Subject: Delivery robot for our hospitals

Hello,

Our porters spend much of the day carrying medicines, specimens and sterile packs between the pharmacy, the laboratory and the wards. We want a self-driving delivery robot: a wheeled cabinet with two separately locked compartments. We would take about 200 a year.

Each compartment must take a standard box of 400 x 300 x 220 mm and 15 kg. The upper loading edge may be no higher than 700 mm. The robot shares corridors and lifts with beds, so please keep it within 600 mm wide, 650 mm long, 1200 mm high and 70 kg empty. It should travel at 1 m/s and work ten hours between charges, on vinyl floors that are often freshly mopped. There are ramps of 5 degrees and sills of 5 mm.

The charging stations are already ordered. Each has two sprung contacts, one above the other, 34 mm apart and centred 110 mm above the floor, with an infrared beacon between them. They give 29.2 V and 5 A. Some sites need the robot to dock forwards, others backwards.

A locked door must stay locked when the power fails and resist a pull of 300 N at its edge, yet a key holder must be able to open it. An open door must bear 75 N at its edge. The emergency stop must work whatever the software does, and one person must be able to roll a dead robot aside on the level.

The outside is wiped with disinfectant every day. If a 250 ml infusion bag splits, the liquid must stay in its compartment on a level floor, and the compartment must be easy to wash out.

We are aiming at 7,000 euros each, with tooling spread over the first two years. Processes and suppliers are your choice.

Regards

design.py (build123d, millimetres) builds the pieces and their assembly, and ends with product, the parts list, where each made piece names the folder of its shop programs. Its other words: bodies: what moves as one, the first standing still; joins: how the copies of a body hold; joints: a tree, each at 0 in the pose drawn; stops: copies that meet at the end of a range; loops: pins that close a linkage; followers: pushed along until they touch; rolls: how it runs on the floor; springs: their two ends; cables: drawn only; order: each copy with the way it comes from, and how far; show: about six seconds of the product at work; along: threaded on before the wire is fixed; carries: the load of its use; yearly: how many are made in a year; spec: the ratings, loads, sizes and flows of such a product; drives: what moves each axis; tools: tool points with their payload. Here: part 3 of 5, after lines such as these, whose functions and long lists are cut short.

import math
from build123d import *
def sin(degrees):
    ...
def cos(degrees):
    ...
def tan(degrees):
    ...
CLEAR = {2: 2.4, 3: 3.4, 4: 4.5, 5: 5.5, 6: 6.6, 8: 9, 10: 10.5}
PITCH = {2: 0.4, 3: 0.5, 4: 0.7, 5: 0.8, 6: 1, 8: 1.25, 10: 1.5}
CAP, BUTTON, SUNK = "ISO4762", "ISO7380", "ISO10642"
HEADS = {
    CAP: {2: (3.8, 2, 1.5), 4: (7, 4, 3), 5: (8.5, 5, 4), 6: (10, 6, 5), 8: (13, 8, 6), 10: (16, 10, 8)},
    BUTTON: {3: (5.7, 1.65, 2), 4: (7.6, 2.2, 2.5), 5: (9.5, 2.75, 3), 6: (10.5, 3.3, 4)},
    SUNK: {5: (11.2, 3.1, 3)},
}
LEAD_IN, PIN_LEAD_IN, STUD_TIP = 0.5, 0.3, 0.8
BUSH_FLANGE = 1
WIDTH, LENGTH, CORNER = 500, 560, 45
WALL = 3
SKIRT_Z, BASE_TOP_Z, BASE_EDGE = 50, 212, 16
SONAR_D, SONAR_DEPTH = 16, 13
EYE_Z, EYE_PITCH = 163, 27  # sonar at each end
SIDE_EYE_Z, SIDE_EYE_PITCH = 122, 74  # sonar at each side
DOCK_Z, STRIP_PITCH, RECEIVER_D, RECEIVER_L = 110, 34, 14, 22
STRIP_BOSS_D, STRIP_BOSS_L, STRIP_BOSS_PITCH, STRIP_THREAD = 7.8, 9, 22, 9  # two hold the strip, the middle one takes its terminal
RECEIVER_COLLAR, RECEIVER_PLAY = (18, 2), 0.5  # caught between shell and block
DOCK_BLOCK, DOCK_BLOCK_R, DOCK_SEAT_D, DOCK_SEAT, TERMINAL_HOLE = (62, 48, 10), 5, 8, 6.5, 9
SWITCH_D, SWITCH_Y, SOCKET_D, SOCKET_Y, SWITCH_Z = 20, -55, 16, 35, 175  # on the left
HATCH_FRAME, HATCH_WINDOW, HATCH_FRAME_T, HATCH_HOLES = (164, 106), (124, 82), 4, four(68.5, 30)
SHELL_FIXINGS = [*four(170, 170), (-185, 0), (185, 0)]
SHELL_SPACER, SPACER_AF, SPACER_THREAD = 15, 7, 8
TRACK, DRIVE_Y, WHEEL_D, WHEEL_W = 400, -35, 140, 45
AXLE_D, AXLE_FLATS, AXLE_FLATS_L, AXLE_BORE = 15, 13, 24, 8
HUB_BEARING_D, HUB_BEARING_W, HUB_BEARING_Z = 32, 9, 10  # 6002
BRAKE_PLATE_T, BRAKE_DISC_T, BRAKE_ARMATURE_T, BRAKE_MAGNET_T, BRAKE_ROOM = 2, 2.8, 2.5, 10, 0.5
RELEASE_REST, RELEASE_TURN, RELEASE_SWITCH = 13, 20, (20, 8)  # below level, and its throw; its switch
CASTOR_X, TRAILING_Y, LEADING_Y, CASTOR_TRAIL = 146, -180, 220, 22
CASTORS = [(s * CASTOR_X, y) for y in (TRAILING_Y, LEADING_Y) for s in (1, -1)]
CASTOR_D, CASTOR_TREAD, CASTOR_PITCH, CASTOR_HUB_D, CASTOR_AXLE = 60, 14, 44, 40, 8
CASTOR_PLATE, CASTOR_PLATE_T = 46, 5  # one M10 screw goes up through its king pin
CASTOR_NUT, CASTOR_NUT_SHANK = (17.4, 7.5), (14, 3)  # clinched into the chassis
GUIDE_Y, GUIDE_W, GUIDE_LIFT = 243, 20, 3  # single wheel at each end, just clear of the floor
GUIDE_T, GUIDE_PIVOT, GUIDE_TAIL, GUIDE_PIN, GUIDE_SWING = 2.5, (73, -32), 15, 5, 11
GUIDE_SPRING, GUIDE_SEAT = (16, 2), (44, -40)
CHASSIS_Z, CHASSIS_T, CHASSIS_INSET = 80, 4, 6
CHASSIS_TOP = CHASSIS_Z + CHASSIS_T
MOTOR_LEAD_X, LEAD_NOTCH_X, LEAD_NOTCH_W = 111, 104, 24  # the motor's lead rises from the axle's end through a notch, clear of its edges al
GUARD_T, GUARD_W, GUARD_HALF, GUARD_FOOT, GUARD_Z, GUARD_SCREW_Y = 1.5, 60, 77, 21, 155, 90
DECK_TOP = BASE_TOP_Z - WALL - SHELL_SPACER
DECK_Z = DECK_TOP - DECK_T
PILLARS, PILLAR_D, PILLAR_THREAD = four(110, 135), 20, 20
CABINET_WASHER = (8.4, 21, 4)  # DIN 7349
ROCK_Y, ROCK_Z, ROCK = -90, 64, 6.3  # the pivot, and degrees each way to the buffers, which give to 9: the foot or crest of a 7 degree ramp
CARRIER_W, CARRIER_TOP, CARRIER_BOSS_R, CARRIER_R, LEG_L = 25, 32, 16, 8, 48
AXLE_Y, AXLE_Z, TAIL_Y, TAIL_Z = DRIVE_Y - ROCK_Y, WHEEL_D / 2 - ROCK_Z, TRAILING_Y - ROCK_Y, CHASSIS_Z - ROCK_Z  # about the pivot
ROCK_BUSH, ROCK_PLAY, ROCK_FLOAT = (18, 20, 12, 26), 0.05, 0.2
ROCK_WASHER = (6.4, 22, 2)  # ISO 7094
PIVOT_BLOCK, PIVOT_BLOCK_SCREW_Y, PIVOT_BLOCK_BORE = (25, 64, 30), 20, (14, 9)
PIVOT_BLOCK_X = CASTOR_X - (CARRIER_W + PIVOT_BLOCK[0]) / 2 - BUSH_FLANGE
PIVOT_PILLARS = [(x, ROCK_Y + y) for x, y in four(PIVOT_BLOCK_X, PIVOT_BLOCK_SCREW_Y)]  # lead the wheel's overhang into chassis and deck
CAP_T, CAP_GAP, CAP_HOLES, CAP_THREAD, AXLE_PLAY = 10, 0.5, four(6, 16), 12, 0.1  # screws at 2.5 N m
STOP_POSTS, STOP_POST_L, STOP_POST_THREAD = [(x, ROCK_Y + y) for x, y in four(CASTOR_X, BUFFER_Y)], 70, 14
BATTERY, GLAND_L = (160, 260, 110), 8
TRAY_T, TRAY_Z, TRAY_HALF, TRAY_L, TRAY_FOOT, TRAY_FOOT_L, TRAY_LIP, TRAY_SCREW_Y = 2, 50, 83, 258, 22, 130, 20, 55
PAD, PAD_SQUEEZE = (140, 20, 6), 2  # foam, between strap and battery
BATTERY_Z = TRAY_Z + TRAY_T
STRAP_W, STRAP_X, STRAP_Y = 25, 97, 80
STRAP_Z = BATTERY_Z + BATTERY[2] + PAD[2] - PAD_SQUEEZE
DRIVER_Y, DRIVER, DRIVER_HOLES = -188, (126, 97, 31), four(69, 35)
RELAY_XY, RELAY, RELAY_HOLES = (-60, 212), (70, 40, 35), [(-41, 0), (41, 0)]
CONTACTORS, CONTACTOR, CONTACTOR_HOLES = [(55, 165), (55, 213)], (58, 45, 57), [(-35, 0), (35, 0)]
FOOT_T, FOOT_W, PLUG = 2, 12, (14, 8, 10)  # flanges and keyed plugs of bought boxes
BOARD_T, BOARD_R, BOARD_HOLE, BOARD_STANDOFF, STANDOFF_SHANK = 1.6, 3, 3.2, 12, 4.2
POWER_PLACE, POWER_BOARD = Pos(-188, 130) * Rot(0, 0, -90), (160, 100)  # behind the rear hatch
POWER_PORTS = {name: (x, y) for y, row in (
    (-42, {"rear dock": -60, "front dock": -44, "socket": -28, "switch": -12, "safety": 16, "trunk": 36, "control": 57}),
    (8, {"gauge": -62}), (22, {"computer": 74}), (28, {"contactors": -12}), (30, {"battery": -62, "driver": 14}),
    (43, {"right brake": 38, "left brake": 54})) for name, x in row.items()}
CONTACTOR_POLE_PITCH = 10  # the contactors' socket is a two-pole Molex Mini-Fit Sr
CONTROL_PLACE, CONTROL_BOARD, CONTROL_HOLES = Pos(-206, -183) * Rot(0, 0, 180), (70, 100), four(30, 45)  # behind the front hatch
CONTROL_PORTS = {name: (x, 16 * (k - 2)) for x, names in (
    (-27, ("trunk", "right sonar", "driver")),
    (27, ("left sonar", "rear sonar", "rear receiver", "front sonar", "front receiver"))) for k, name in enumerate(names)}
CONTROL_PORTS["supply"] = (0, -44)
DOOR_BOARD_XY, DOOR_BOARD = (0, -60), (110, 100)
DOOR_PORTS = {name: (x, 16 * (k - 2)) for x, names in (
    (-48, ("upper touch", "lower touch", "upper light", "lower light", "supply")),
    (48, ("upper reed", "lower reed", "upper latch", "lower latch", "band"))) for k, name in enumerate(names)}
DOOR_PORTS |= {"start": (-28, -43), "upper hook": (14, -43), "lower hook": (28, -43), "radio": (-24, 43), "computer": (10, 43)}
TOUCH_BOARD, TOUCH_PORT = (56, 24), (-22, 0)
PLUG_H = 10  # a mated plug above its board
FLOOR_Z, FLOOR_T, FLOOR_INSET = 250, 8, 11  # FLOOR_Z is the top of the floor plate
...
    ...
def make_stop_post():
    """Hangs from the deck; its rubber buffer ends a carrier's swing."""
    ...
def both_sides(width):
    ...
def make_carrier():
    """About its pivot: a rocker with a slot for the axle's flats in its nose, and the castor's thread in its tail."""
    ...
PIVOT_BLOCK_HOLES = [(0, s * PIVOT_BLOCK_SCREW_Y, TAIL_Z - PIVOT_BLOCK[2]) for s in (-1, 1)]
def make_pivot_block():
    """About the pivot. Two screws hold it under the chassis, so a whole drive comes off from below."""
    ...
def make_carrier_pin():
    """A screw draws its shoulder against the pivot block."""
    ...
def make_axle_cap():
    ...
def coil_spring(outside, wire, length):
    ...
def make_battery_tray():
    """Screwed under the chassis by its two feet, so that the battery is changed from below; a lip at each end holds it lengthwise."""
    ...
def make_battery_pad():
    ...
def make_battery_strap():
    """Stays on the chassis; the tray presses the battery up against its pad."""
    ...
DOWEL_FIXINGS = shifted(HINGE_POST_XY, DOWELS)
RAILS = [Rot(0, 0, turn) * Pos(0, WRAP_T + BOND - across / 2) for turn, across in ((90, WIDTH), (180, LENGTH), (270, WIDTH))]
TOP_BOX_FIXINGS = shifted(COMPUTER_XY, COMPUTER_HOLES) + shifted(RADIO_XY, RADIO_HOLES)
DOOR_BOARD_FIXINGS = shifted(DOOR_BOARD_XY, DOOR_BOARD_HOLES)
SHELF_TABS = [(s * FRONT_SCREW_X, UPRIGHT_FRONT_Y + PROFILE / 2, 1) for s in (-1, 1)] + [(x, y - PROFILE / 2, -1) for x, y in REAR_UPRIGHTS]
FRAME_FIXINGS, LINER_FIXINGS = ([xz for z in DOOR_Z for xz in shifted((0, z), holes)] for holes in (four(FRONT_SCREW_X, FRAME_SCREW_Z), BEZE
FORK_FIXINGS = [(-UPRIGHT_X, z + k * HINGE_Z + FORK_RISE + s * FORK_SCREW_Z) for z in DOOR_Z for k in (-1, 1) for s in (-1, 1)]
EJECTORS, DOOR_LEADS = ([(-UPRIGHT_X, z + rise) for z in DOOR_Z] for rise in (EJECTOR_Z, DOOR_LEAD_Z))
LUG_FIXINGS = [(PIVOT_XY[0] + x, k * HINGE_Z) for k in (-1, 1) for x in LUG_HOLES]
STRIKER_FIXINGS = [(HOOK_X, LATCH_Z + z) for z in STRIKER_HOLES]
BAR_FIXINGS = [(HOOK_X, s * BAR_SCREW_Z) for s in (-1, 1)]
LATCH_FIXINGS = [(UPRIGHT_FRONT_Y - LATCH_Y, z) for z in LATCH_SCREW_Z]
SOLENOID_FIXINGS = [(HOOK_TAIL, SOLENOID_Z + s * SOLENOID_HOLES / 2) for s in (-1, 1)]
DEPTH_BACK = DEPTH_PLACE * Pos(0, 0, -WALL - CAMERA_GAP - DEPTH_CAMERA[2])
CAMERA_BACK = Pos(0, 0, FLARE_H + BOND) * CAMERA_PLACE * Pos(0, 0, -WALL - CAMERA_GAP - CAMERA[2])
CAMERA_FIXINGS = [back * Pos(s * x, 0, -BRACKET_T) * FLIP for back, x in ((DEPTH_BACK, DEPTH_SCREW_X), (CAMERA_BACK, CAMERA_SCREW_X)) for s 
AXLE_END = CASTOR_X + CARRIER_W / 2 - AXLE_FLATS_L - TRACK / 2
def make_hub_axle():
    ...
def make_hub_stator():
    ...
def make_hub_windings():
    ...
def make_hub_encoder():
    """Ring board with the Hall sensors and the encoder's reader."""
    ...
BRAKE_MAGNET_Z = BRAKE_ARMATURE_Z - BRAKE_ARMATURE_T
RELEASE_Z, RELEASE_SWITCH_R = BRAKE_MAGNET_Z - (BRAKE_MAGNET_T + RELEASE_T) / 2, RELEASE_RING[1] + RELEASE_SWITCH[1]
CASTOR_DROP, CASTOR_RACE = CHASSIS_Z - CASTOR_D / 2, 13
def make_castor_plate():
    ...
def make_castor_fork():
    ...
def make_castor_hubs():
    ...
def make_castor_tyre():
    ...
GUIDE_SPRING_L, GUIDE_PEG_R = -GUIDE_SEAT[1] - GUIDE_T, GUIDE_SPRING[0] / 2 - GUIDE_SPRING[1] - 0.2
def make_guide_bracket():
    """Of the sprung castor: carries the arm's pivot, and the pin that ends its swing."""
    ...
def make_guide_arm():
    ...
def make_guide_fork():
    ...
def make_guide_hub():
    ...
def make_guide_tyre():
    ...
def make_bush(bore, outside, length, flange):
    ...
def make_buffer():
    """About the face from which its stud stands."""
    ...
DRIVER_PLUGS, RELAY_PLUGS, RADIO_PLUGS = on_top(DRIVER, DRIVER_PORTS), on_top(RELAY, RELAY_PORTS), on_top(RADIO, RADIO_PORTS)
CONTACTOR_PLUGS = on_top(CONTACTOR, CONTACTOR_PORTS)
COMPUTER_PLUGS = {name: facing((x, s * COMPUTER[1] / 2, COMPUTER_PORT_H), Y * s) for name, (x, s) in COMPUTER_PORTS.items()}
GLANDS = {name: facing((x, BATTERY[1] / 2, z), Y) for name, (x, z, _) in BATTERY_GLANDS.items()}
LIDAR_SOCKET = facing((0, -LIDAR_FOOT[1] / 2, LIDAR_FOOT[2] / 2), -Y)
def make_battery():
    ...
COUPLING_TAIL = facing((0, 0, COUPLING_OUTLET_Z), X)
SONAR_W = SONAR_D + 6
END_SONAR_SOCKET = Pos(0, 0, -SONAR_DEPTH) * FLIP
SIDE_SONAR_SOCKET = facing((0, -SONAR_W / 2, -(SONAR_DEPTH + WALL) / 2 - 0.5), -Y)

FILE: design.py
def make_sonar(pitch, socket):
    """Sender and receiver look through the shell; the case is bonded behind it."""
    with BuildPart() as sonar:
        with BuildSketch(Plane.XY.offset(-WALL)):
            RectangleRounded(pitch + SONAR_W, SONAR_W, 3)
        extrude(amount=WALL - SONAR_DEPTH)
        with GridLocations(pitch, 0, 2, 1):
            Cylinder(SONAR_D / 2, WALL, align=DOWN)
            Cylinder(SONAR_D / 2 - 1.5, 1, align=DOWN, mode=Mode.SUBTRACT)
        with Locations(socket):
            Box(*PLUG, align=UP)
    return sonar.part


def make_dock_receiver():
    r, collar, back = RECEIVER_D / 2, RECEIVER_COLLAR[0] / 2, -WALL - RECEIVER_COLLAR[1]
    return turned((0, -0.8), (r - 2, -0.8), (r - 2, 0), (r, 0), (r, -WALL), (collar, -WALL), (collar, back), (r, back),
                  (r, -RECEIVER_L + 4), (3, -RECEIVER_L + 4), (3, -RECEIVER_L), (0, -RECEIVER_L))


TERMINAL_T, TERMINAL_L = 0.8, 19


def make_ring_terminal():
    with BuildPart() as terminal:
        with BuildSketch():
            Circle(4)
            Rectangle(TERMINAL_L - 8, 4, align=(Align.MAX, Align.CENTER))
            Circle(4.3 / 2, mode=Mode.SUBTRACT)
        extrude(amount=TERMINAL_T)
        with Locations(facing((-TERMINAL_L, 0, TERMINAL_T / 2), X)):
            Cylinder(2.6, 9, align=UP)
    return terminal.part


SWITCH_DEPTH, ROCKER_D, ROCKER_TIP = 22, 16.6, 10


def make_switch_body():
    r = SWITCH_D / 2 - 0.1
    with BuildPart() as body:
        add(turned((0, 2), (r + 0.8, 2), (r + 1.6, 1.2), (r + 1.6, 0), (r, 0), (r, -14), (0, -14)))
        with BuildSketch(Plane.XZ):  # sprung wings
            for s in (-1, 1):
                Polygon(*[(s * x, z) for x, z in ((r - 1, -WALL), (r - 1, -13), (r - 0.2, -13), (r + 0.6, -WALL))][::s], align=None)
        extrude(amount=2.5, both=True)
        Sphere(ROCKER_D / 2 + 0.2, mode=Mode.SUBTRACT)
        with GridLocations(0, 3, 1, 2):
            with Locations((0, 0, -SWITCH_DEPTH)):
                Box(4.8, 0.8, 9, align=UP)
    return body.part


def make_switch_rocker():
    with BuildPart() as rocker:
        Sphere(ROCKER_D / 2)
        with Locations(Rot(ROCKER_TIP, 0, 0)):
            Box(2 * ROCKER_D, 2 * ROCKER_D, 7, mode=Mode.INTERSECT)
    return rocker.part


PANEL_BARREL, PANEL_DEPTH = 14, 22


def make_charge_socket():
    with BuildPart() as socket:
        add(turned((0, -4), (6, -4), (6, 6), (8, 6), (8, 2), (9.5, 2), (9.5, 0), (SOCKET_D / 2, 0), (SOCKET_D / 2, -PANEL_BARREL), (4, -PANEL_BARREL), (4, -PANEL_DEPTH), (0, -PANEL_DEPTH)))
        with Locations((-3, 0, -4), (3, 0, -4)):
            Cylinder(1.2, 8, align=UP)
    return socket.part


def make_touch_button():
    r = PUSH_BUTTON_D / 2
    return turned((0, 0.6), (r - 2, 0.6), (r - 1.5, 1.2), (r + 0.5, 1.2), (r + 1.5, 0.3), (r + 1.5, 0), (r, 0), (r, -PANEL_BARREL), (4, -PANEL_BARREL), (4, -PANEL_DEPTH), (0, -PANEL_DEPTH))


def make_nut(d, flats, height):
    with BuildPart() as nut:
        with BuildSketch():
            RegularPolygon(flats / 2, 6, major_radius=False)
            Circle(d / 2, mode=Mode.SUBTRACT)
        extrude(amount=height)
    return nut.part


def make_castor_nut():
    (d, height), (shank, depth) = CASTOR_NUT, CASTOR_NUT_SHANK
    return turned((10 / 2, -depth), (shank / 2, -depth), (shank / 2, 0), (d / 2, 0), (d / 2, height), (10 / 2, height))


def make_lock_nut(d, flats, height, total):
    """A nut with a nylon insert."""
    with BuildPart() as nut:
        add(make_nut(d, flats, height))
        add(turned((d / 2, height), (0.47 * flats, height), (0.4 * flats, total), (d / 2, total)))
    return nut.part


# 16 mm emergency stop, IEC 60947-5-5
STOP_D, STOP_BARREL, STOP_COLLAR, STOP_HEAD, STOP_RISE, STOP_TRAVEL = 16, 9.5, (20, 5), (30, 14), 27, 4
STOP_PANEL, STOP_NUT, STOP_DEPTH, STOP_BLOCK, STOP_TAB = 2, (20, 4), 28, (8.8, 17.8), (2.8, 0.5, 6)


def make_stop_body():
    d, height = STOP_COLLAR
    with BuildPart() as body:
        Cylinder(d / 2, height, align=UP)
        fillet(body.edges().group_by(Axis.Z)[-1], 1.2)
        Cylinder(STOP_D / 2, STOP_BARREL, align=DOWN)
        with Locations((0, 0, height)):
            Cylinder(0.41 * STOP_D + 0.15, 2 * STOP_TRAVEL + 2, mode=Mode.SUBTRACT)  # the head's stem slides here
    return body.part


def make_stop_head():
    d, height = STOP_HEAD
    with BuildPart() as head:
        with Locations((0, 0, STOP_RISE)):
            Cylinder(d / 2, height, align=DOWN)
        fillet(head.edges().group_by(Axis.Z)[-1], height / 2)
        fillet(head.edges().group_by(Axis.Z)[0], 1.5)
        with Locations((0, 0, STOP_COLLAR[1] - 0.8)):
            Cylinder(0.41 * STOP_D, STOP_RISE - STOP_COLLAR[1] - 2, align=UP)
        with BuildSketch(Plane.XY.offset(STOP_RISE)):  # arrows that show the way to turn
            for a in (0, 120, 240):
                SlotArc(CenterArc((0, 0), 0.19 * d, a, 60), 0.035 * d)
                with Locations(Pos(0.19 * d * cos(a), 0.19 * d * sin(a)) * Rot(0, 0, a + 30)):
                    RegularPolygon(0.07 * d, 3)
        extrude(amount=-0.7, mode=Mode.SUBTRACT)
    return head.part


def make_stop_nut():
    d, height = STOP_NUT
    with BuildPart() as nut:
        with Locations((0, 0, -STOP_PANEL - height / 2)):
            Cylinder(d / 2, height)
            with PolarLocations(d / 2, 12):
                Cylinder(0.05 * d, height, mode=Mode.SUBTRACT)
            Cylinder(STOP_D / 2, height, mode=Mode.SUBTRACT)
    return nut.part


def make_stop_contacts():
    width, length = STOP_BLOCK
    with BuildPart() as contacts:
        with Locations((0, 0, -STOP_BARREL)):
            Box(STOP_COLLAR[0], STOP_COLLAR[0], 6, align=DOWN)  # coupling on the body's end
        fillet(contacts.edges().filter_by(Axis.Z), 2)
        with Locations((0, 0, -STOP_DEPTH)):
            with GridLocations(width, 0, 2, 1):
                Box(width - 0.3, length, STOP_DEPTH - STOP_BARREL - 6, align=UP)
            with GridLocations(width, length - 1.6 * STOP_TAB[0], 2, 2):
                Box(*STOP_TAB, align=DOWN)
    return contacts.part


SCREEN_DEPTH, GASKET_Z = WALL + BOSS_FLANGE_T + BOSS_L, GASKET_SQUEEZE - GASKET_T - WALL
SCREEN_SOCKET = facing((60, SCREEN[1] / 2 - 3, -SCREEN_DEPTH + 6), Y)


def make_touchscreen():
    with BuildPart() as screen:
        with BuildSketch():
            RectangleRounded(*SCREEN, SCREEN_R)
        extrude(amount=-WALL)
        Box(*[side + 2 * DISPLAY_ROOM for side in DISPLAY], 0.5, align=DOWN, mode=Mode.SUBTRACT)
        with Locations((0, 0, -WALL)):
            Box(SCREEN[0] - 6, SCREEN[1] - 6, SCREEN_DEPTH - WALL, align=DOWN)
        with BuildSketch(Plane.XY.offset(GASKET_Z)):
            RectangleRounded(*SCREEN_FLANGE[:2], SCREEN_R)
        extrude(amount=-SCREEN_FLANGE[2])
        with Locations(SCREEN_SOCKET):
            Box(*PLUG, align=UP)
    return screen.part


def make_display():
    with BuildPart() as display:
        Box(*DISPLAY, 0.5, align=DOWN)
    return display.part


def camera_socket(size, side):
    return facing((side * size[0] / 2, 0, size[2] / 2), X * side, Y)


def make_camera(size, screw_x, lenses, side):
    with BuildPart() as camera:
        with BuildSketch():
            RectangleRounded(*size[:2], 6)
        extrude(amount=size[2])
        with Locations(*[(x, 0, size[2]) for x in lenses]):
            Hole(5, 1.5)
        with Locations(*[Pos(s * screw_x, 0) * FLIP for s in (-1, 1)]):
            Hole(3 / 2, 6)
        with Locations(camera_socket(size, side)):
            Box(7, 12, PLUG[2], align=UP)
    return camera.part


DOOR_CAMERA_DEPTH, MICROPHONE_DEPTH = 14, 5
SPEAKER_D, SPEAKER_DEPTH = 50, 16


def make_door_camera():
    r = DOOR_CAMERA_D / 2
    return turned((0, -1), (r - 2, -1), (r - 1, 0), (r, 0), (r, -WALL), (r + 2.5, -WALL), (r + 2.5, -DOOR_CAMERA_DEPTH), (0, -DOOR_CAMERA_DEPTH))


def make_microphone():
    return turned((0, 0), (5, 0), (5, -MICROPHONE_DEPTH), (0, -MICROPHONE_DEPTH))


def make_speaker():
    r = SPEAKER_D / 2
    return turned((0, -4), (9, -6), (r - 3, -1), (r - 3, 0), (r, 0), (r, -1.5), (r - 3.5, -1.5), (r - 5.5, -8), (12.5, -8), (12.5, -SPEAKER_DEPTH), (0, -SPEAKER_DEPTH))


def make_led_strip():
    return hoop(LED_INSET - LED_STRIP[0], *LED_STRIP, (WIDTH / 2, LED_LEAD_Y), LED_GAP)


def make_light_bar():
    """About the middle of its taped back."""
    with BuildPart() as bar:
        Box(*LIGHT_SIZE, align=DOWN)
        fillet(bar.edges().filter_by(Axis.Y).group_by(Axis.Z)[0], 4)
    return bar.part


# ---------------------------------------------------------------- bought: latch parts, seals and fasteners

SOLENOID_LINE = Pos(0, 0, SOLENOID_AXIS) * Rot(90, 0, 0)  # z runs down the plunger, from the frame's middle
SOLENOID_CORE = -0.2 * SOLENOID[0]


def make_solenoid_frame():
    length, width, height = SOLENOID
    with BuildPart() as frame:
        Box(width, length, SOLENOID_T, align=UP)
        with GridLocations(0, length - SOLENOID_T, 1, 2):
            Box(width, SOLENOID_T, height, align=UP)
        with GridLocations(0, SOLENOID_HOLES, 1, 2):
            Cylinder(4 / 2, 2 * SOLENOID_T, mode=Mode.SUBTRACT)
        with Locations(SOLENOID_LINE * Pos(0, 0, SOLENOID_CORE)):
            Cylinder(PLUNGER_D / 2, length / 2 + SOLENOID_CORE, align=DOWN)  # the core that the plunger meets
            Cylinder(PLUNGER_D / 2 + 0.05, length, align=UP, mode=Mode.SUBTRACT)
    return frame.part


def make_solenoid_coil():
    with BuildPart() as coil:
        with Locations(SOLENOID_LINE):
            Cylinder(SOLENOID[2] - SOLENOID_AXIS - 0.4, SOLENOID[0] - 2 * SOLENOID_T)
            Cylinder(PLUNGER_D / 2 + 0.05, SOLENOID[0], mode=Mode.SUBTRACT)
    return coil.part


def make_solenoid_plunger():
    """Switched off: the spring holds it out."""
    r, clip, end = PLUNGER_D / 2, SOLENOID[0] / 2 + PLUNGER_SPRING, SOLENOID_Z + 4
    with BuildPart() as plunger:
        with Locations(SOLENOID_LINE):
            add(turned((0, SOLENOID_CORE + SOLENOID_STROKE), (r, SOLENOID_CORE + SOLENOID_STROKE), (r, clip), (r + 1.6, clip), (r + 1.6, clip + 0.6), (r, clip + 0.6), (r, end), (0, end)))
        with Locations((0, -SOLENOID_Z, SOLENOID_AXIS)):
            Box(2 * PLUNGER_D, 16, 3, mode=Mode.SUBTRACT)
            Cylinder(LINK_PIN / 2, 2 * PLUNGER_D, mode=Mode.SUBTRACT)
    return plunger.part


def make_lock_barrel():
    rim, height = LOCK_HEAD[0] / 2, LOCK_HEAD[1]
    with BuildPart() as barrel:
        add(turned((0, height), (rim - 2, height), (rim, 0.6), (rim, 0), (0, 0)))
        extrude(lock_section(), amount=-LOCK_L)
        Hole(LOCK_PLUG_D / 2 + 0.05, 2 * LOCK_L)
    return barrel.part


LOCK_CAM_Z = -LOCK_L - 0.1


def make_lock_plug():
    with BuildPart() as plug:
        add(turned((0, LOCK_HEAD[1]), (LOCK_PLUG_D / 2, LOCK_HEAD[1]), (LOCK_PLUG_D / 2, LOCK_CAM_Z), (0, LOCK_CAM_Z)))
        with Locations((0, 0, LOCK_HEAD[1])):
            Box(2, 8, 0.5, align=DOWN, mode=Mode.SUBTRACT)  # the keyway, behind its shutter
    return plug.part


def make_lock_cam():
    reach, width, thickness = LOCK_CAM
    with BuildPart() as cam:
        with BuildSketch(Plane.XY.offset(LOCK_CAM_Z)):
            with Locations(Rot(0, 0, LOCK_REST) * Pos((reach - width / 2) / 2, 0)):
                SlotOverall(reach + width / 2, width)
        extrude(amount=-thickness)
        with Locations((0, 0, LOCK_CAM_Z - thickness)):
            Cylinder(4, 2.5, align=DOWN)  # the screw that holds it on the plug's square
    return cam.part


EJECTOR_LIP, EJECTOR_KEY, EJECTOR_ROOM = 1.2, 2.5, 16


def make_ejector_body():
    r, bore, room, back = EJECTOR_D / 2, EJECTOR_PIN / 2 + 0.05, EJECTOR_PIN / 2 + 0.6, -EJECTOR_L
    with BuildPart() as body:
        add(turned((bore, 0), (r - STUD_TIP, 0), (r, -STUD_TIP), (r, back + STUD_TIP), (r - STUD_TIP, back), (0, back), (0, -EJECTOR_ROOM), (room, -EJECTOR_ROOM),
                   (room, -EJECTOR_LIP), (bore, -EJECTOR_LIP)))
        with BuildSketch(Plane.XY.offset(back)):
            RegularPolygon(EJECTOR_KEY / 2, 6, major_radius=False)
        extrude(amount=EJECTOR_KEY, mode=Mode.SUBTRACT)
    return body.part


def make_ejector_pin():
    r, collar = EJECTOR_PIN / 2, -EJECTOR_LIP
    with BuildPart() as pin:
        add(turned((0, EJECTOR_STROKE), (r, EJECTOR_STROKE), (r, collar), (r + 0.55, collar), (r + 0.55, collar - 1.5), (0, collar - 1.5)))
        fillet(pin.edges().filter_by(GeomType.CIRCLE).sort_by(Axis.Z)[-1], 0.42 * EJECTOR_PIN)
    return pin.part


def make_reed_switch():
    with BuildPart() as reed:
        Box(*REED, align=UP)
    return reed.part


SWITCH_LEVER_ROOT = Pos(SWITCH_LEVER_X, -HOOK_SWITCH_XY[1] - KEY_PIN[0] / 2 - 1, HOOK_SWITCH[2] / 2)


def make_hook_switch():
    with BuildPart() as switch:
        Box(*HOOK_SWITCH, align=UP)
        with Locations(*[(x, y, HOOK_SWITCH[2]) for x, y in HOOK_SWITCH_HOLES]):
            Hole(CLEAR[2] / 2, HOOK_SWITCH[2])
        with Locations(SWITCH_LEVER_ROOT):
            Cylinder(0.5, HOOK_SWITCH[2])
            with Locations(*[(0, -0.5, s * (HOOK_SWITCH[2] - 1) / 2) for s in (-1, 1)]):
                Box(3, 3, 1)  # ears for the lever
    return switch.part


def make_hook_switch_lever():
    """About its root, pressed."""
    length, thickness, width = SWITCH_LEVER
    with BuildPart() as lever:
        with BuildSketch():
            Circle(1)
            with Locations((0, 1)):
                Rectangle(length, thickness, align=(Align.MIN, Align.MAX))
            Circle(0.53, mode=Mode.SUBTRACT)
        extrude(amount=width / 2, both=True)
    return lever.part


def make_door_seal():
    with BuildPart() as seal:
        with BuildSketch():
            for grow, mode in ((SEAL_W, Mode.ADD), (-SEAL_W, Mode.SUBTRACT)):
                RectangleRounded(*[side + grow for side in SEAL_RING], SEAL_R + grow / 2, mode=mode)
        extrude(amount=SEAL_H)
        fillet(seal.edges().group_by(Axis.Z)[-1], SEAL_W / 2 - 0.5)
    return seal.part


def make_hole_plug(d, head, depth, panel):
    r, rim = d / 2 - 0.05, head / 2
    with BuildPart() as plug:
        add(turned((0, 1.5), (rim - 1, 1.2), (rim, 0.6), (rim, 0), (r, 0), (r, -panel), (r + 0.45, -panel - 0.3), (r - 0.4, -depth), (r - 1.2, -depth), (r - 1.2, 0), (0, 0)))
        with Locations((0, 0, -0.5)):
            with PolarLocations(r, 6):
                Box(5, 2, depth, align=DOWN, mode=Mode.SUBTRACT)  # between its fingers
    return plug.part


def make_grommet():
    bore, r, rim, lip = GROMMET_BORE / 2, GROMMET_HOLE / 2 - 0.05, GROMMET_D / 2, GROMMET_FLANGE
    with BuildPart() as grommet:
        add(turned((bore, lip - 1), (bore + 1, lip), (rim - 1, lip), (rim, lip - 1), (rim, 0), (r, 0), (r, -TOP_T), (r + 0.45, -TOP_T - 0.3), (r - 0.4, -GROMMET_L),
                   (r - 1.2, -GROMMET_L), (r - 1.2, 0), (bore, 0)))
        with Locations((0, 0, -0.5)):
            with PolarLocations(r, 6):
                Box(5, 2, GROMMET_L, align=DOWN, mode=Mode.SUBTRACT)  # between its fingers
    return grommet.part


def make_screw(standard, d, length):
    """About the face that bears on the work; a countersunk one about its top."""
    head, height, key = HEADS[standard][d]
    r, tip = d / 2, 0.1 * d
    tops = {CAP: [(r, 0), (head / 2, 0), (head / 2, 0.9 * height), (0.45 * head, height), (0, height)],
            BUTTON: [(r, 0), (head / 2, 0), (head / 2, 0.15 * height), (0.45 * head, 0.4 * height), (0.33 * head, 0.75 * height), (0.2 * head, height), (0, height)],
            SUNK: [(r, -height), (head / 2, 0), (0, 0)]}
    with BuildPart() as screw:
        add(turned((0, -length), (r - tip, -length), (r, tip - length), *tops[standard]))
        with BuildSketch(Plane.XY.offset(0 if standard == SUNK else height)):
            RegularPolygon(key / 2, 6, major_radius=False)
        extrude(amount=-0.6 * height, mode=Mode.SUBTRACT)
    return screw.part


def make_sleeve(bore, outside, low, high):
    """Washers, inserts and clinch standoffs."""
    return turned((bore / 2, low), (outside / 2, low), (outside / 2, high), (bore / 2, high))


def make_dowel(d, length):
    r, c = d / 2, d / 10
    return turned((0, 0), (r - c, 0), (r, c), (r, length - c), (r - c, length), (0, length))


def make_magnet():
    return turned((0, 0), (5, 0), (5, 3), (0, 3))


def make_disc_spring():
    bore, outside, t, height = DISC_SPRING
    return turned((bore / 2, 0), (outside / 2, height - t), (outside / 2, height), (bore / 2, t))


def make_e_clip():
    with BuildPart() as clip:
        with BuildSketch():
            Circle(CLIP_GROOVE)
            Circle(CLIP_GROOVE / 2, mode=Mode.SUBTRACT)
            Rectangle(2 * CLIP_GROOVE, 0.85 * CLIP_GROOVE, align=(Align.MIN, Align.CENTER), mode=Mode.SUBTRACT)
        extrude(amount=CLIP_T)
    return clip.part


def make_shell_spacer():
    undercut = 1.5 * PITCH[4]
    with BuildPart() as spacer:
        Cylinder(0.59 * SPACER_AF, SHELL_SPACER, align=UP)
        chamfer(spacer.edges().filter_by(GeomType.CIRCLE), 0.08 * SPACER_AF)
        with BuildSketch():
            RegularPolygon(SPACER_AF / 2, 6, major_radius=False, rotation=30)
        extrude(amount=SHELL_SPACER, mode=Mode.INTERSECT)
        with Locations((0, 0, SHELL_SPACER)):
            Hole(4 / 2, SPACER_THREAD)
        Cylinder(4 / 2 - 0.65 * PITCH[4], undercut, align=DOWN)
        with Locations((0, 0, -undercut)):
            Cylinder(4 / 2, SPACER_THREAD - undercut, align=DOWN)
        chamfer(spacer.edges().group_by(Axis.Z)[0], 0.6 * PITCH[4])
    return spacer.part


def make_hammer_nut():
    """About its shoulders, which bear behind the profile's lips; the slot runs along x."""
    with BuildPart() as nut:
        with BuildSketch(Plane.YZ):
            Polygon((-5, 0), (-5, -2.1), (-4, -3.1), (4, -3.1), (5, -2.1), (5, 0), align=None)
        extrude(amount=2.9, both=True)
        Box(5.8, 5.8, 1.3, align=UP)
        Cylinder(4 / 2, 10, mode=Mode.SUBTRACT)
    return nut.part


# ---------------------------------------------------------------- where each copy stands


def level(points, z, turn=Rot(0, 0, 0)):
    return [Pos(x, y, z) * turn for x, y in points]


def within(frames, *places):
    return [frame * place for frame in frames for place in places]


def in_slot(point, normal):
    """A hammer nut behind a point on an upright's face."""
    return facing(Vector(point) - normal * SLOT_LIP, normal, Z)


DRIVE_SIDES = within([Pos(0, DRIVE_Y)], *ENDS)
CARRIER_AT = level([(s * CASTOR_X, ROCK_Y) for s in (1, -1)], ROCK_Z)
PIVOT_BLOCK_AT = within(within([Pos(0, ROCK_Y, ROCK_Z)], *ENDS), Pos(PIVOT_BLOCK_X, 0))
CARRIER_PIN_AT, PIN_WASHER_AT = (within(PIVOT_BLOCK_AT, side) for side in both_sides(PIVOT_BLOCK[0]))
STOP_POST_AT = level(STOP_POSTS, DECK_Z - STOP_POST_L)
HUB_AT = within(DRIVE_SIDES, facing((TRACK / 2, 0, WHEEL_D / 2), X))
HUB_BEARING_AT = within(HUB_AT, *[Pos(0, 0, s * (HUB_BEARING_Z + HUB_BEARING_W / 2)) for s in (-1, 1)])
CAP_AT = within(CARRIER_AT, Pos(0, AXLE_Y, AXLE_Z - AXLE_FLATS / 2))
RELEASE_AT = [hub * Rot(0, 0, turn) for hub, turn in zip(HUB_AT, (-RELEASE_REST, 180 + RELEASE_REST))]  # both point ahead
CASTOR_AT = level(CASTORS, CHASSIS_Z)
CASTOR_AXLE_AT = within(CASTOR_AT, facing((0, -CASTOR_TRAIL, -CASTOR_DROP), X))
CASTOR_TYRE_AT = within(CASTOR_AXLE_AT, Pos(0, 0, -CASTOR_PITCH / 2), Pos(0, 0, CASTOR_PITCH / 2))
GUIDE_AT = within(ENDS, Pos(0, -GUIDE_Y, CHASSIS_Z))
GUIDE_AXLE_AT = within(GUIDE_AT, facing((0, 0, GUIDE_LIFT - CASTOR_DROP), X))
GUIDE_SPRING_AT = GUIDE_AT[0] * Pos(0, *GUIDE_SEAT)
BATTERY_AT, LIDAR_PLATE_AT = Pos(0, 0, BATTERY_Z), Pos(0, LIDAR_Y, FLOOR_Z + SHELL_SPACER)
LIDAR_AT = LIDAR_PLATE_AT * Rot(0, 180, 0)
COUPLING_AT = Pos(*TRUNK_XY, FLOOR_Z + BUSH_FLANGE - TRUNK_SLEEVE[2] - COUPLING_PROUD) * Rot(0, 0, COUPLING_TURN)
DRIVER_AT, RELAY_AT = Pos(0, DRIVER_Y, CHASSIS_TOP), Pos(*RELAY_XY, CHASSIS_TOP)
CONTACTOR_AT = [Pos(x, y, CHASSIS_TOP) * end for (x, y), end in zip(CONTACTORS, ENDS)]
POWER_AT, CONTROL_AT = within([Pos(0, 0, CHASSIS_Z + BOARD_STANDOFF)], POWER_PLACE, CONTROL_PLACE)

SHELL_AT = Pos(0, 0, SKIRT_Z)
DOCK_AT, END_SONAR_AT, SIDE_SONAR_AT = (within([SHELL_AT], *places) for places in (DOCKS, END_SONARS, SIDE_SONARS))
SWITCH_AT, SOCKET_AT = within([SHELL_AT], SWITCH_PLACE, SOCKET_PLACE)
HATCH_AT = within([SHELL_AT], *HATCHES)
BEHIND = Pos(0, 0, -WALL)
BLOCK_BACK = -WALL - DOCK_BLOCK[2]
STRIP_SCREW_AT = within(DOCK_AT, *level(STRIP_FIXINGS, BLOCK_BACK, FLIP))
TERMINAL_POST_AT = within(DOCK_AT, *level(STRIP_TERMINALS, -STRIP_BOSS_L, FLIP))
TERMINAL_AT = [post * Pos(0, 0, SHELL_SPACER) * ENDS[k // 2] for k, post in enumerate(TERMINAL_POST_AT)]  # all four point to the left

LINER_AT = [Pos(0, FRAME_Y, z) for z in DOOR_Z]

LIGHT_AT = [Pos(0, 0, z) for z in (SHELF_Z[1] - SHELF_T, TOP_Z)]
SHELF_SCREW_AT = [facing((x, y + way * SHELF_T, z + SHELF_SCREW), Y * way) for z in SHELF_Z for x, y, way in SHELF_TABS]
RAIL_AT = within([Pos(0, 0, FLOOR_Z)], *RAILS) + within(within([Pos(0, 0, TOP_Z)], *RAILS), Rot(0, 180, 0))
LOCK_AT = [facing((WIDTH / 2, LOCK_Y, z + LOCK_Z), X) for z in DOOR_Z]
LATCH_AT = [facing((LATCH_X, LATCH_Y, z + LATCH_Z), X) for z in DOOR_Z]
SOLENOID_AT = within(LATCH_AT, Pos(HOOK_TAIL, SOLENOID_Z, LATCH_T))
HOOK_AT = within(LATCH_AT, Pos(0, 0, LATCH_T + SOLENOID_AXIS))
REED_AT = within(LATCH_AT, Pos(*REED_YZ, LATCH_T))
HOOK_SWITCH_AT = within(LATCH_AT, Pos(*HOOK_SWITCH_XY, LATCH_T))
EJECTOR_AT = [facing((x, DOOR_BACK_Y + EJECTOR_STROKE - EJECTOR_PRESSED, z), -Y) for x, z in EJECTORS]
HAMMER_NUT_AT = [in_slot((x, y - PROFILE / 2, z + SHELF_SCREW), -Y) for z in SHELF_Z for x, y in REAR_UPRIGHTS]
DOWEL_AT = level(DOWEL_FIXINGS, FLOOR_Z + DOWEL_SEAT - DOWEL[1]) + level(DOWEL_FIXINGS, TOP_Z - DOWEL_SEAT)

DOOR_AT = [Pos(0, DOOR_BACK_Y, z) for z in DOOR_Z]
HINGE_AT = [Pos(*PIVOT_XY, z + k * HINGE_Z) for z in DOOR_Z for k in (-1, 1)]
FORK_AT, HINGE_PIN_AT, SHIM_AT = (within(HINGE_AT, Pos(0, 0, z)) for z in (FORK_RISE, LUG_T / 2 + BUSH_FLANGE, FORK_RISE - FORK_H / 2 - HINGE_SHIM[2]))
HINGE_SPRING_AT = within(SHIM_AT, Pos(0, 0, DISC_SQUEEZE - DISC_SPRING[3]))
TOUCH_AT = within(DOOR_AT, facing((TOUCH_XZ[0], DOOR_WALL - DOOR_DEPTH, TOUCH_XZ[1]), Y))


def on_door(points, y, normal=Y):
    return within(DOOR_AT, *[facing((x, y, z), normal) for x, z in points])


TOP = TOP_Z + TOP_T
DOOR_BOARD_AT, COMPUTER_AT, RADIO_AT = Pos(*DOOR_BOARD_XY, TOP_Z + BOARD_STANDOFF), Pos(*COMPUTER_XY, TOP), Pos(*RADIO_XY, TOP)
LID_AT, COVER_AT = Pos(0, 0, LID_Z), Pos(0, 0, COVER_Z)
SCREEN_AT, STOP_AT = COVER_AT * SCREEN_PLACE, COVER_AT * STOP_PLACE
BOSS_AT = level(LID_FIXINGS, LID_Z + WALL) + within([SCREEN_AT], *level(SCREEN_BOSSES, -WALL - BOSS_FLANGE_T))
BUTTON_AT = within([SCREEN_AT], *level(PUSH_BUTTONS, 0))
MICROPHONE_AT, DOOR_CAMERA_AT = SCREEN_AT * Pos(*MICROPHONE, -WALL), LID_AT * DOOR_CAMERA_PLACE
SPEAKER_AT = [COVER_AT * place * BEHIND for place in SPEAKERS]
ANTENNA_AT = COVER_AT * Pos(*ANTENNA_XY, CROWN_H - WALL)
PANEL_NUT_AT = within([SOCKET_AT, *BUTTON_AT], BEHIND * FLIP)

# Screws: standard, thread, length, and places
SCREWS = {
    "Castor screw": (CAP, 10, 30, within(CASTOR_AT, Pos(0, 0, -CASTOR_RACE) * FLIP)),
    "Guide screw": (BUTTON, 5, 10, level(GUIDE_FIXINGS, CHASSIS_Z - CASTOR_PLATE_T, FLIP)),
    "Sprung guide screw": (BUTTON, 4, 6, level(SPRUNG_GUIDE_FIXINGS, CHASSIS_Z - GUIDE_T, FLIP)),
    "Strap screw": (BUTTON, 4, 6, level(STRAP_FIXINGS, CHASSIS_TOP + TRAY_T)),
    "Tray screw": (BUTTON, 4, 6, level(TRAY_FIXINGS, CHASSIS_Z - TRAY_T, FLIP)),
    "Pillar screw": (CAP, 8, 20, level(PILLARS, CHASSIS_Z, FLIP) + level(PIVOT_PILLARS, DECK_TOP)),
    "Block screw": (CAP, 8, 40, within(PIVOT_BLOCK_AT, *[Pos(hole) * Pos(0, 0, PIVOT_BLOCK_BORE[1]) * FLIP for hole in PIVOT_BLOCK_HOLES])),
    "Pin screw": (BUTTON, 6, 16, within(PIN_WASHER_AT, Pos(0, 0, ROCK_WASHER[2]))),
    "Post head screw": (BUTTON, 6, 16, level(STOP_POSTS, DECK_TOP)),
    "Axle screw": (CAP, 5, 20, within(CAP_AT, *level(CAP_HOLES, -CAP_T, FLIP))),
    "Guard screw": (BUTTON, 4, 6, level(GUARD_FIXINGS, CHASSIS_TOP + GUARD_T)),
    "Driver screw": (BUTTON, 4, 6, level(BOX_FIXINGS, CHASSIS_TOP + FOOT_T)),
    "Board screw": (BUTTON, 3, 6, level(BASE_BOARD_FIXINGS, CHASSIS_Z + BOARD_STANDOFF + BOARD_T) + level(DOOR_BOARD_FIXINGS, TOP_Z + BOARD_STANDOFF + BOARD_T)),
    "Lidar screw": (BUTTON, 3, 6, within([LIDAR_PLATE_AT], *level(LIDAR_HOLES, LIDAR_PLATE[2]))),
    "Lidar plate screw": (BUTTON, 4, 8, within([LIDAR_PLATE_AT], *level(LIDAR_PLATE_HOLES, LIDAR_PLATE[2]))),
    "Strip screw": (BUTTON, 4, 12, STRIP_SCREW_AT),
    "Terminal screw": (BUTTON, 4, 6, within(TERMINAL_AT, Pos(0, 0, TERMINAL_T))),
    "Shell screw": (BUTTON, 4, 8, level(SHELL_FIXINGS, BASE_TOP_Z)),
    "Hatch screw": (BUTTON, 4, 8, within(HATCH_AT, *level(HATCH_HOLES, 0))),
    "Cabinet screw": (CAP, 8, 20, level(PILLARS, FLOOR_Z + CABINET_WASHER[2])),
    "Sill screw": (BUTTON, 4, 10, level(SILL_FIXINGS, SILL_Z, FLIP)),
    "Upright foot screw": (SUNK, 5, 20, level(UPRIGHTS, FLOOR_Z - FLOOR_T, FLIP)),
    "Upright head screw": (BUTTON, 5, 16, level(UPRIGHTS, TOP)),
    "Shelf screw": (BUTTON, 4, 8, SHELF_SCREW_AT),
    "Latch screw": (BUTTON, 4, 16, within(LATCH_AT, *level(LATCH_FIXINGS, -LATCH_POST_W, FLIP))),
    "Solenoid screw": (BUTTON, 4, 5, within(LATCH_AT, *level(SOLENOID_FIXINGS, 0, FLIP))),
    "Hook switch screw": (CAP, 2, 10, within(HOOK_SWITCH_AT, *level(HOOK_SWITCH_HOLES, HOOK_SWITCH[2]))),
    "Wrap screw": (BUTTON, 4, 6, within(RAIL_AT, *level(RAIL_HOLES, RAIL_T))),
    "Liner screw": (BUTTON, 4, 10, [facing((x, FRAME_Y - BEZEL_T, z), -Y) for x, z in LINER_FIXINGS]),
    "Frame screw": (BUTTON, 4, 8, [facing((x, FRAME_Y, z), -Y) for x, z in FRAME_FIXINGS]),
    "Fork screw": (CAP, 4, 30, [facing((x, PIVOT_XY[1] - KNUCKLE_R + FORK_BORE, z), -Y) for x, z in FORK_FIXINGS]),
    "Lug screw": (BUTTON, 4, 8, on_door(LUG_FIXINGS, 0)),
    "Bar screw": (BUTTON, 4, 10, on_door(BAR_FIXINGS, 0)),
    "Striker screw": (BUTTON, 4, 16, on_door(STRIKER_FIXINGS, STRIKER_FOOT_T + STRIKER_WASHER[2])),
    "Computer screw": (BUTTON, 4, 6, level(TOP_BOX_FIXINGS, TOP + FOOT_T)),
    "Camera screw": (BUTTON, 3, 6, within([LID_AT], *CAMERA_FIXINGS)),
    "Bracket screw": (BUTTON, 4, 10, level(BRACKET_HOLES, LID_Z + WALL + BRACKET_T)),
    "Screen screw": (BUTTON, 4, 8, within([SCREEN_AT], *level(SCREEN_BOSSES, -SCREEN_DEPTH - SCREEN_BAR[2], FLIP))),
    "Lid screw": (BUTTON, 4, 10, level(LID_FIXINGS, TOP_Z, FLIP)),
}


def each(places, piece):
    return [place * piece for place in places]


def screws(name):
    standard, d, length, places = SCREWS[name]
    return each(places, make_screw(standard, d, length))


# ---------------------------------------------------------------- harness


def lead(d, colour, *corners_of_way, rides=None, bend=4):
    """A cable along a way with rounded corners; rides = (body, n): its first n points move with that body."""
    points = [Vector(point) for point in corners_of_way]
    ways = [(b - a).normalized() for a, b in zip(points, points[1:])]
    wants = [0, *[bend * d * tan(a.get_angle(b) / 2) + 0.01 for a, b in zip(ways, ways[1:])], 0]
    shares = [min(1, (b - a).length / (u + v + 0.01)) for a, b, u, v in zip(points, points[1:], wants, wants[1:])]
    through = [(points[0], ways[0])]
    for k in range(1, len(ways)):
        cut = wants[k] * min(shares[k - 1], shares[k])
        through += [(points[k] - ways[k - 1] * cut, ways[k - 1]), (points[k] + ways[k] * cut, ways[k])]
    through.append((points[-1], ways[-1]))
    body, count = rides or ("frame", 0)
    kept = [(k, point, way) for k, (point, way) in enumerate(through) if k == 0 or (point - through[k - 1][0]).length > 1]
    return {"d": d, "finish": f"{colour} plastic", "through": [[body if k < count else "frame", listed(point), listed(way)] for k, point, way in kept]}


def listed(vector):
    return [round(v, 3) for v in vector]


def out_of(place, start, run):
    """Where a lead leaves a plug, and its first corner."""
    return [(place * Pos(0, 0, start + length)).position for length in (0, run)]


def into(place, start, run):
    return out_of(place, start, run)[::-1]


def up_from(plug, z):
    return [plug, Vector(plug.X, plug.Y, z)]


def down_to(plug, z):
    return up_from(plug, z)[::-1]


def board_plugs(place, ports):
    return {name: (place * Pos(x, y, BOARD_T + PLUG_H)).position for name, (x, y) in ports.items()}


def box_plugs(place, plugs):
    return {name: (place * plug * Pos(0, 0, PLUG[2])).position for name, plug in plugs.items()}


def base_harness():
    """The leads that lie on the chassis."""
    power, control = board_plugs(POWER_AT, POWER_PORTS), board_plugs(CONTROL_AT, CONTROL_PORTS)
    driver, relay = box_plugs(DRIVER_AT, DRIVER_PLUGS), box_plugs(RELAY_AT, RELAY_PLUGS)
    one, other = (box_plugs(place, CONTACTOR_PLUGS) for place in CONTACTOR_AT)
    battery, gauge = (out_of(BATTERY_AT * GLANDS[name], GLAND_L, 28) for name in ("power", "gauge"))
    leads = [
        lead(7, "red", *battery, *down_to(power["battery"], battery[0].Z)),
        lead(3, "grey", *gauge, *down_to(power["gauge"], gauge[0].Z)),
        lead(5, "red", *up_from(power["contactors"] + Y * CONTACTOR_POLE_PITCH / 2, 168), (-120, 154, 168), *down_to(one["in"], 168)),
        lead(5, "red", *up_from(one["out"], 176), *down_to(other["in"], 176)),
        lead(5, "red", *up_from(other["out"], 176), (-60, 180, 176), *down_to(power["contactors"] - Y * CONTACTOR_POLE_PITCH / 2, 176)),
        lead(3, "yellow", *up_from(relay["first"], 168), (0, 180, 168), *down_to(one["coil"], 168)),
        lead(3, "yellow", *up_from(relay["second"], 164), *down_to(other["coil"], 164)),
        lead(6, "red", *up_from(power["driver"], 176), (0, 20, 176), *down_to(driver["supply"], 176)),
        lead(5, "yellow", *up_from(power["safety"], 156), (-175, 190, 156), *down_to(relay["supply"], 156)),
        lead(4, "yellow", *up_from(relay["halt"], 183), (15, 100, 183), *down_to(driver["halt"], 183)),
        lead(5, "white", *up_from(power["control"], 160), (-222, 50, 160), (-222, -90, 160), *down_to(control["supply"], 160)),
        lead(4, "blue", *up_from(control["driver"], 142), *down_to(driver["signal"], 142)),
    ]
    for side, s in (("right", 1), ("left", -1)):
        axle, magnet = s * (TRACK / 2 + AXLE_END), s * (TRACK / 2 + BRAKE_MAGNET_Z - BRAKE_MAGNET_T / 2)
        rise = Vector(s * MOTOR_LEAD_X, DRIVE_Y, WHEEL_D / 2)
        way = [(axle, DRIVE_Y, rise.Z), *up_from(rise, 176), *down_to(driver[side], 176)]
        leads.append(lead(7, "black", *way, rides=(f"{side} carrier", 3), bend=6))
        brake, high = power[f"{side} brake"], 152 + 16 * s
        way = [(magnet, DRIVE_Y, WHEEL_D / 2 + RELEASE_SWITCH_R), (magnet, DRIVE_Y, 150), (magnet, 60, 136), *[(130, 108, high), (-110, 108, high)] * (s > 0), *down_to(brake, high)]
        leads.append(lead(3, "orange", *way, rides=(f"{side} carrier", 3)))
    return leads


def shell_harness():
    """These are clipped round the inside of the shell, come down with it, and are plugged in through the hatches."""
    power, control = board_plugs(POWER_AT, POWER_PORTS), board_plugs(CONTROL_AT, CONTROL_PORTS)
    tails = [terminal * facing((0, 0, TERMINAL_T / 2), -X) for terminal in TERMINAL_AT]
    inner, outer, low, high = -228, -233, 194, 201  # lanes along the left wall
    leads = [
        lead(5, "orange", *out_of(SOCKET_AT * FLIP, PANEL_DEPTH, 22), (-205, 140, SWITCH_Z), *down_to(power["socket"], SWITCH_Z)),
        lead(3, "black", *out_of(SWITCH_AT * FLIP, SWITCH_DEPTH, 14), (-213, 0, 165), (-213, 130, 165), *down_to(power["switch"], 165)),
        lead(3, "grey", *out_of(DOCK_AT[0] * FLIP, RECEIVER_L, 14), (-130, -244, 118), *down_to(control["front receiver"], 130)),
        lead(3, "grey", *out_of(END_SONAR_AT[0] * END_SONAR_SOCKET, PLUG[2], 13), (-130, -250, EYE_Z), *down_to(control["front sonar"], 150)),
        lead(3, "grey", *out_of(DOCK_AT[1] * FLIP, RECEIVER_L, 14), (-110, 246, DOCK_Z), (-190, 254, low), (outer, 235, low), (outer, -150, low),
             *down_to(control["rear receiver"], low)),
        lead(3, "grey", *out_of(END_SONAR_AT[1] * END_SONAR_SOCKET, PLUG[2], 13), (-110, 250, EYE_Z), (-180, 259, high), (outer, 240, high), (outer, -140, high),
             *down_to(control["rear sonar"], high)),
        lead(3, "grey", *out_of(SIDE_SONAR_AT[0] * SIDE_SONAR_SOCKET, PLUG[2], 180), (215, -258, 184), (-150, -258, 184), *down_to(control["right sonar"], 170)),
        lead(3, "grey", *out_of(SIDE_SONAR_AT[1] * SIDE_SONAR_SOCKET, PLUG[2], 20), (-235, -60, SIDE_EYE_Z), (-235, -135, SIDE_EYE_Z), *down_to(control["left sonar"], SIDE_EYE_Z)),
    ]
    for k, (colour, pole, lane) in enumerate((("black", 2.5, low), ("red", -2.5, high))):
        front, rear = (power[f"{end} dock"] + Y * pole for end in ("front", "rear"))
        leads.append(lead(3.5, colour, *out_of(tails[k], TERMINAL_L, 80), (-195, -262, lane), (inner, -235, lane), (inner, 150, lane), *down_to(front, lane)))
        leads.append(lead(3.5, colour, *out_of(tails[k + 2], TERMINAL_L, 80), (-195, 262, lane - 50), *down_to(rear, lane - 50)))
    return leads


def trunk():
    """Two supplies, network, stop loop and reset: from the base to the trunk's plug, and from its socket up to the lid."""
    lanes = ("doors", "stop", "reset", "network", "computer")
    lay = {name: Rot(0, 0, 360 * k / len(lanes)) * Pos(5, 0) for k, name in enumerate(lanes)}
    plug = {name: into(COUPLING_AT * COUPLING_TAIL * place, COUPLING_OUTLET[1], 20) for name, place in lay.items()}
    socket = {name: (COUPLING_AT * place * Pos(0, 0, COUPLING_L)).position for name, place in lay.items()}
    ahead = {name: [way[0] + Y * 160, *way] for name, way in plug.items()}
    power, control, relay = board_plugs(POWER_AT, POWER_PORTS), board_plugs(CONTROL_AT, CONTROL_PORTS), box_plugs(RELAY_AT, RELAY_PLUGS)
    return [
        lead(5, "red", *up_from(power["trunk"], 166), *ahead["doors"]),
        lead(5, "red", *up_from(power["computer"], 168), plug["computer"][0] + Y * 100, *plug["computer"]),
        lead(5, "blue", *up_from(control["trunk"], 170), (-150, -120, 170), *plug["network"]),
        lead(4, "yellow", *up_from(relay["stop"], 182), (-176, 125, 182), *ahead["stop"]),
        lead(3, "white", *up_from(relay["reset"], 182), (-170, 118, 182), *ahead["reset"]),
        lead(5, "red", *up_from(socket["doors"], 1000), *down_to(board_plugs(DOOR_BOARD_AT, DOOR_PORTS)["supply"], 1000)),
        lead(5, "red", *up_from(socket["computer"], 1008), (-100, -10, 1014), *into(COMPUTER_AT * COMPUTER_PLUGS["supply"], PLUG[2], 46)),
        lead(5, "blue", *up_from(socket["network"], 1008), (-120, 0, 1008), *into(COMPUTER_AT * COMPUTER_PLUGS["trunk"], PLUG[2], 36)),
        lead(4, "yellow", *up_from(socket["stop"], 972), (STOP_XY_ON_LID[0], -20, 972), *into(STOP_AT * FLIP, STOP_DEPTH, 24)),
        lead(3, "white", *up_from(socket["reset"], 966), (-185, -190, 966), *into(BUTTON_AT[1] * FLIP, PANEL_DEPTH, 16)),
    ]


def cabinet_harness():
    board = board_plugs(DOOR_BOARD_AT, DOOR_PORTS)
    lidar, beside = out_of(LIDAR_AT * LIDAR_SOCKET, PLUG[2], 20), LEFT_LEADS_XY[0]
    leads = [lead(4, "grey", *lidar, (beside, lidar[1].Y, lidar[1].Z), (beside, lidar[1].Y, 928), (-120, 206, 928), (-120, 206, 975),
                  *into(COMPUTER_AT * COMPUTER_PLUGS["lidar"], PLUG[2], 18))]
    for k, door in enumerate(("lower", "upper")):
        z, s = DOOR_Z[k], 2 * k - 1
        x, y = LEFT_LEADS_XY
        touch = out_of(TOUCH_AT[k] * Pos(*TOUCH_PORT, BOARD_T), PLUG_H, 12)
        inside, eye, high = touch[1].Y, z + DOOR_LEAD_Z, 984 - 6 * k
        way = [*touch, (-60, inside, touch[1].Z), (-90, inside, z - 70), (*PIVOT_XY, z - 70), (*PIVOT_XY, eye), (-UPRIGHT_X, PIVOT_XY[1], eye),
               (-UPRIGHT_X, -195, eye), (x, y - 4 * s, eye), (x, y - 4 * s, high)]
        leads.append(lead(3, "grey", *way, *down_to(board[f"{door} touch"], high), rides=(f"{door} door", 9)))
        light, high = (LIGHT_AT[k] * Pos(0, -LIGHT_SIZE[1] / 2, -LIGHT_SIZE[2] / 2)).position, 990 - 18 * k
        leads.append(lead(3, "white", light, (0, y, light.Z), (-100, y, light.Z - 12), (x + 4 * s, y, light.Z - 12), (x + 4 * s, y, high),
                          *down_to(board[f"{door} light"], high + 12 * k)))
        x, y = RIGHT_LEADS_XY
        coil, high = (SOLENOID_AT[k] * Pos(SOLENOID[2] - SOLENOID_AXIS - 1, 10, SOLENOID_AXIS)).position, 996 - 6 * k
        leads.append(lead(3, "red", coil, (coil.X, y - 4 * s + 6, coil.Z), (x + 2, y - 4 * s, coil.Z + 70), (x + 2, y - 4 * s, high), *down_to(board[f"{door} latch"], high)))
        reed, high = (REED_AT[k] * Pos(0, REED[1] / 2, 5)).position, 984 - 6 * k
        leads.append(lead(2.5, "black", reed, reed + Z * 50, (reed.X, y - 90, reed.Z + 60), (x - 3, y - 3 * s, reed.Z + 60), (x - 3, y - 3 * s, high),
                          *down_to(board[f"{door} reed"], high)))
        switch, high = out_of(HOOK_SWITCH_AT[k] * facing((0, -HOOK_SWITCH[1] / 2, HOOK_SWITCH[2] / 2), -Y), 0, 14), 972 - 4 * k
        leads.append(lead(2, "black", *switch, (x + 6, y - 1.5 * s, switch[1].Z), (x + 6, y - 1.5 * s, high), *down_to(board[f"{door} hook"], high + 8)))
    return leads

def lid_harness():
    board, radio = board_plugs(DOOR_BOARD_AT, DOOR_PORTS), box_plugs(RADIO_AT, RADIO_PLUGS)
    computer = {name: COMPUTER_AT * plug for name, plug in COMPUTER_PLUGS.items()}
    strip = Vector(WIDTH / 2 - LED_INSET + LED_STRIP[0] / 2, LED_LEAD_Y, TOP + LED_WALL[1] / 2)
    return [
        lead(4, "blue", *up_from(board["computer"], 988), *into(computer["doors"], PLUG[2], 25)),
        lead(3, "red", *up_from(board["radio"], 992), *down_to(radio["supply"], 992)),
        lead(3, "white", strip, strip - X * 60, strip + Vector(-70, 0, 35), *down_to(board["band"], 985)),
        lead(2.5, "black", *out_of(BUTTON_AT[0] * FLIP, PANEL_DEPTH, 22), (-140, -180, 972), *down_to(board["start"], 980)),
        lead(5, "black", *out_of(SCREEN_AT * SCREEN_SOCKET, PLUG[2], 12), (70, -20, 1020), *into(computer["screen"], PLUG[2], 35)),
        lead(2, "grey", *out_of(MICROPHONE_AT * FLIP, MICROPHONE_DEPTH, 20), (10, -150, 975), (20, -100, 1005), (30, 0, 1005), *into(computer["microphone"], PLUG[2], 25)),
        lead(3, "black", *out_of(DOOR_CAMERA_AT * FLIP, DOOR_CAMERA_DEPTH, 12), (-100, -235, 968), (0, -150, 968), (5, -100, 1000), (15, 0, 1000),
             *into(computer["door camera"], PLUG[2], 25)),
        lead(4, "blue", *up_from(radio["network"], 998), (-80, 205, 985), *into(computer["radio"], PLUG[2], 22)),
        lead(2, "black", *up_from(radio["antenna"], 1010), *into(ANTENNA_AT * FLIP, ANTENNA[2], 25)),
        lead(2.5, "grey", *out_of(SPEAKER_AT[0] * FLIP, SPEAKER_DEPTH, 35), (-20, 230, 990), *into(computer["left speaker"], PLUG[2], 25)),
        lead(2.5, "grey", *out_of(SPEAKER_AT[1] * FLIP, SPEAKER_DEPTH, 35), *into(computer["right speaker"], PLUG[2], 20)),
        lead(3, "black", *out_of(LID_AT * CAMERA_BACK * camera_socket(CAMERA, -1), PLUG[2], 20), (50, 235, 1010), *into(computer["camera"], PLUG[2], 25)),
        lead(4, "black", *out_of(LID_AT * DEPTH_BACK * camera_socket(DEPTH_CAMERA, -1), PLUG[2], 16), *into(computer["depth camera"], PLUG[2], 30)),
    ]


if __name__ == "__main__":
    assembly = Compound(children=[
        Pos(0, 0, CHASSIS_Z) * make_chassis(),  # Chassis-1
        *each(CASTOR_AT, make_castor_plate()),  # Castor plate
        *each(CASTOR_AT, make_castor_fork()),  # Castor fork
        *each(CASTOR_AXLE_AT, make_castor_hubs()),  # Castor hubs
        *each(CASTOR_TYRE_AT, make_castor_tyre()),  # Castor tyre
        *each(level(LEADING_CASTORS, CHASSIS_TOP), make_castor_nut()),  # Castor nut
        GUIDE_AT[1] * make_guide_fork(),  # Guide fork-1
        GUIDE_AXLE_AT[1] * make_guide_hub(),  # Guide hub-1
        GUIDE_AXLE_AT[1] * make_guide_tyre(),  # Guide tyre-1
        *screws("Guide screw"),  # Guide screw
        GUIDE_AT[0] * make_guide_bracket(),  # Guide bracket-1
        GUIDE_AT[0] * make_guide_arm(),  # Guide arm-1
        GUIDE_SPRING_AT * coil_spring(*GUIDE_SPRING, GUIDE_SPRING_L),  # Guide spring-1
        GUIDE_AXLE_AT[0] * make_guide_hub(),  # Sprung guide hub-1
        GUIDE_AXLE_AT[0] * make_guide_tyre(),  # Sprung guide tyre-1
        *screws("Sprung guide screw"),  # Sprung guide screw
        *screws("Castor screw"),  # Castor screw
        Pos(0, 0, TRAY_Z) * make_battery_tray(),  # Battery tray-1
        *each(within(ENDS, Pos(0, -STRAP_Y, STRAP_Z - PAD[2])), make_battery_pad()),  # Battery pad
        *screws("Tray screw"),  # Tray screw
        BATTERY_AT * make_battery(),  # Battery-1
        *each(within(ENDS, Pos(0, -STRAP_Y, CHASSIS_TOP)), make_battery_strap()),  # Battery strap
        *screws("Strap screw"),  # Strap screw
        *each(level(PILLARS + PIVOT_PILLARS, CHASSIS_TOP), make_pillar()),  # Pillar
        *screws("Pillar screw"),  # Pillar screw
        *each(PIVOT_BLOCK_AT, make_pivot_block()),  # Pivot block
        *screws("Block screw"),  # Block screw
        *each(CARRIER_PIN_AT, make_carrier_pin()),  # Carrier pin
        *each(PIN_WASHER_AT, make_sleeve(*ROCK_WASHER[:2], 0, ROCK_WASHER[2])),  # Pin washer
        *screws("Pin screw"),  # Pin screw
        *each(STOP_POST_AT, make_stop_post()),  # Stop post
        *each(STOP_POST_AT, make_buffer()),  # Buffer
        *each(CARRIER_AT, make_carrier()),  # Carrier
        *each(within(CARRIER_AT, *both_sides(CARRIER_W)), make_bush(*ROCK_BUSH)),  # Carrier bush
        *each(CAP_AT, make_axle_cap()),  # Axle cap
        *screws("Axle screw"),  # Axle screw
        *each(HUB_AT, make_hub_axle()),  # Hub axle
        *each(HUB_AT, make_hub_stator()),  # Hub stator
        *each(HUB_AT, make_hub_windings()),  # Hub windings
        *each(HUB_AT, make_hub_encoder()),  # Hub encoder
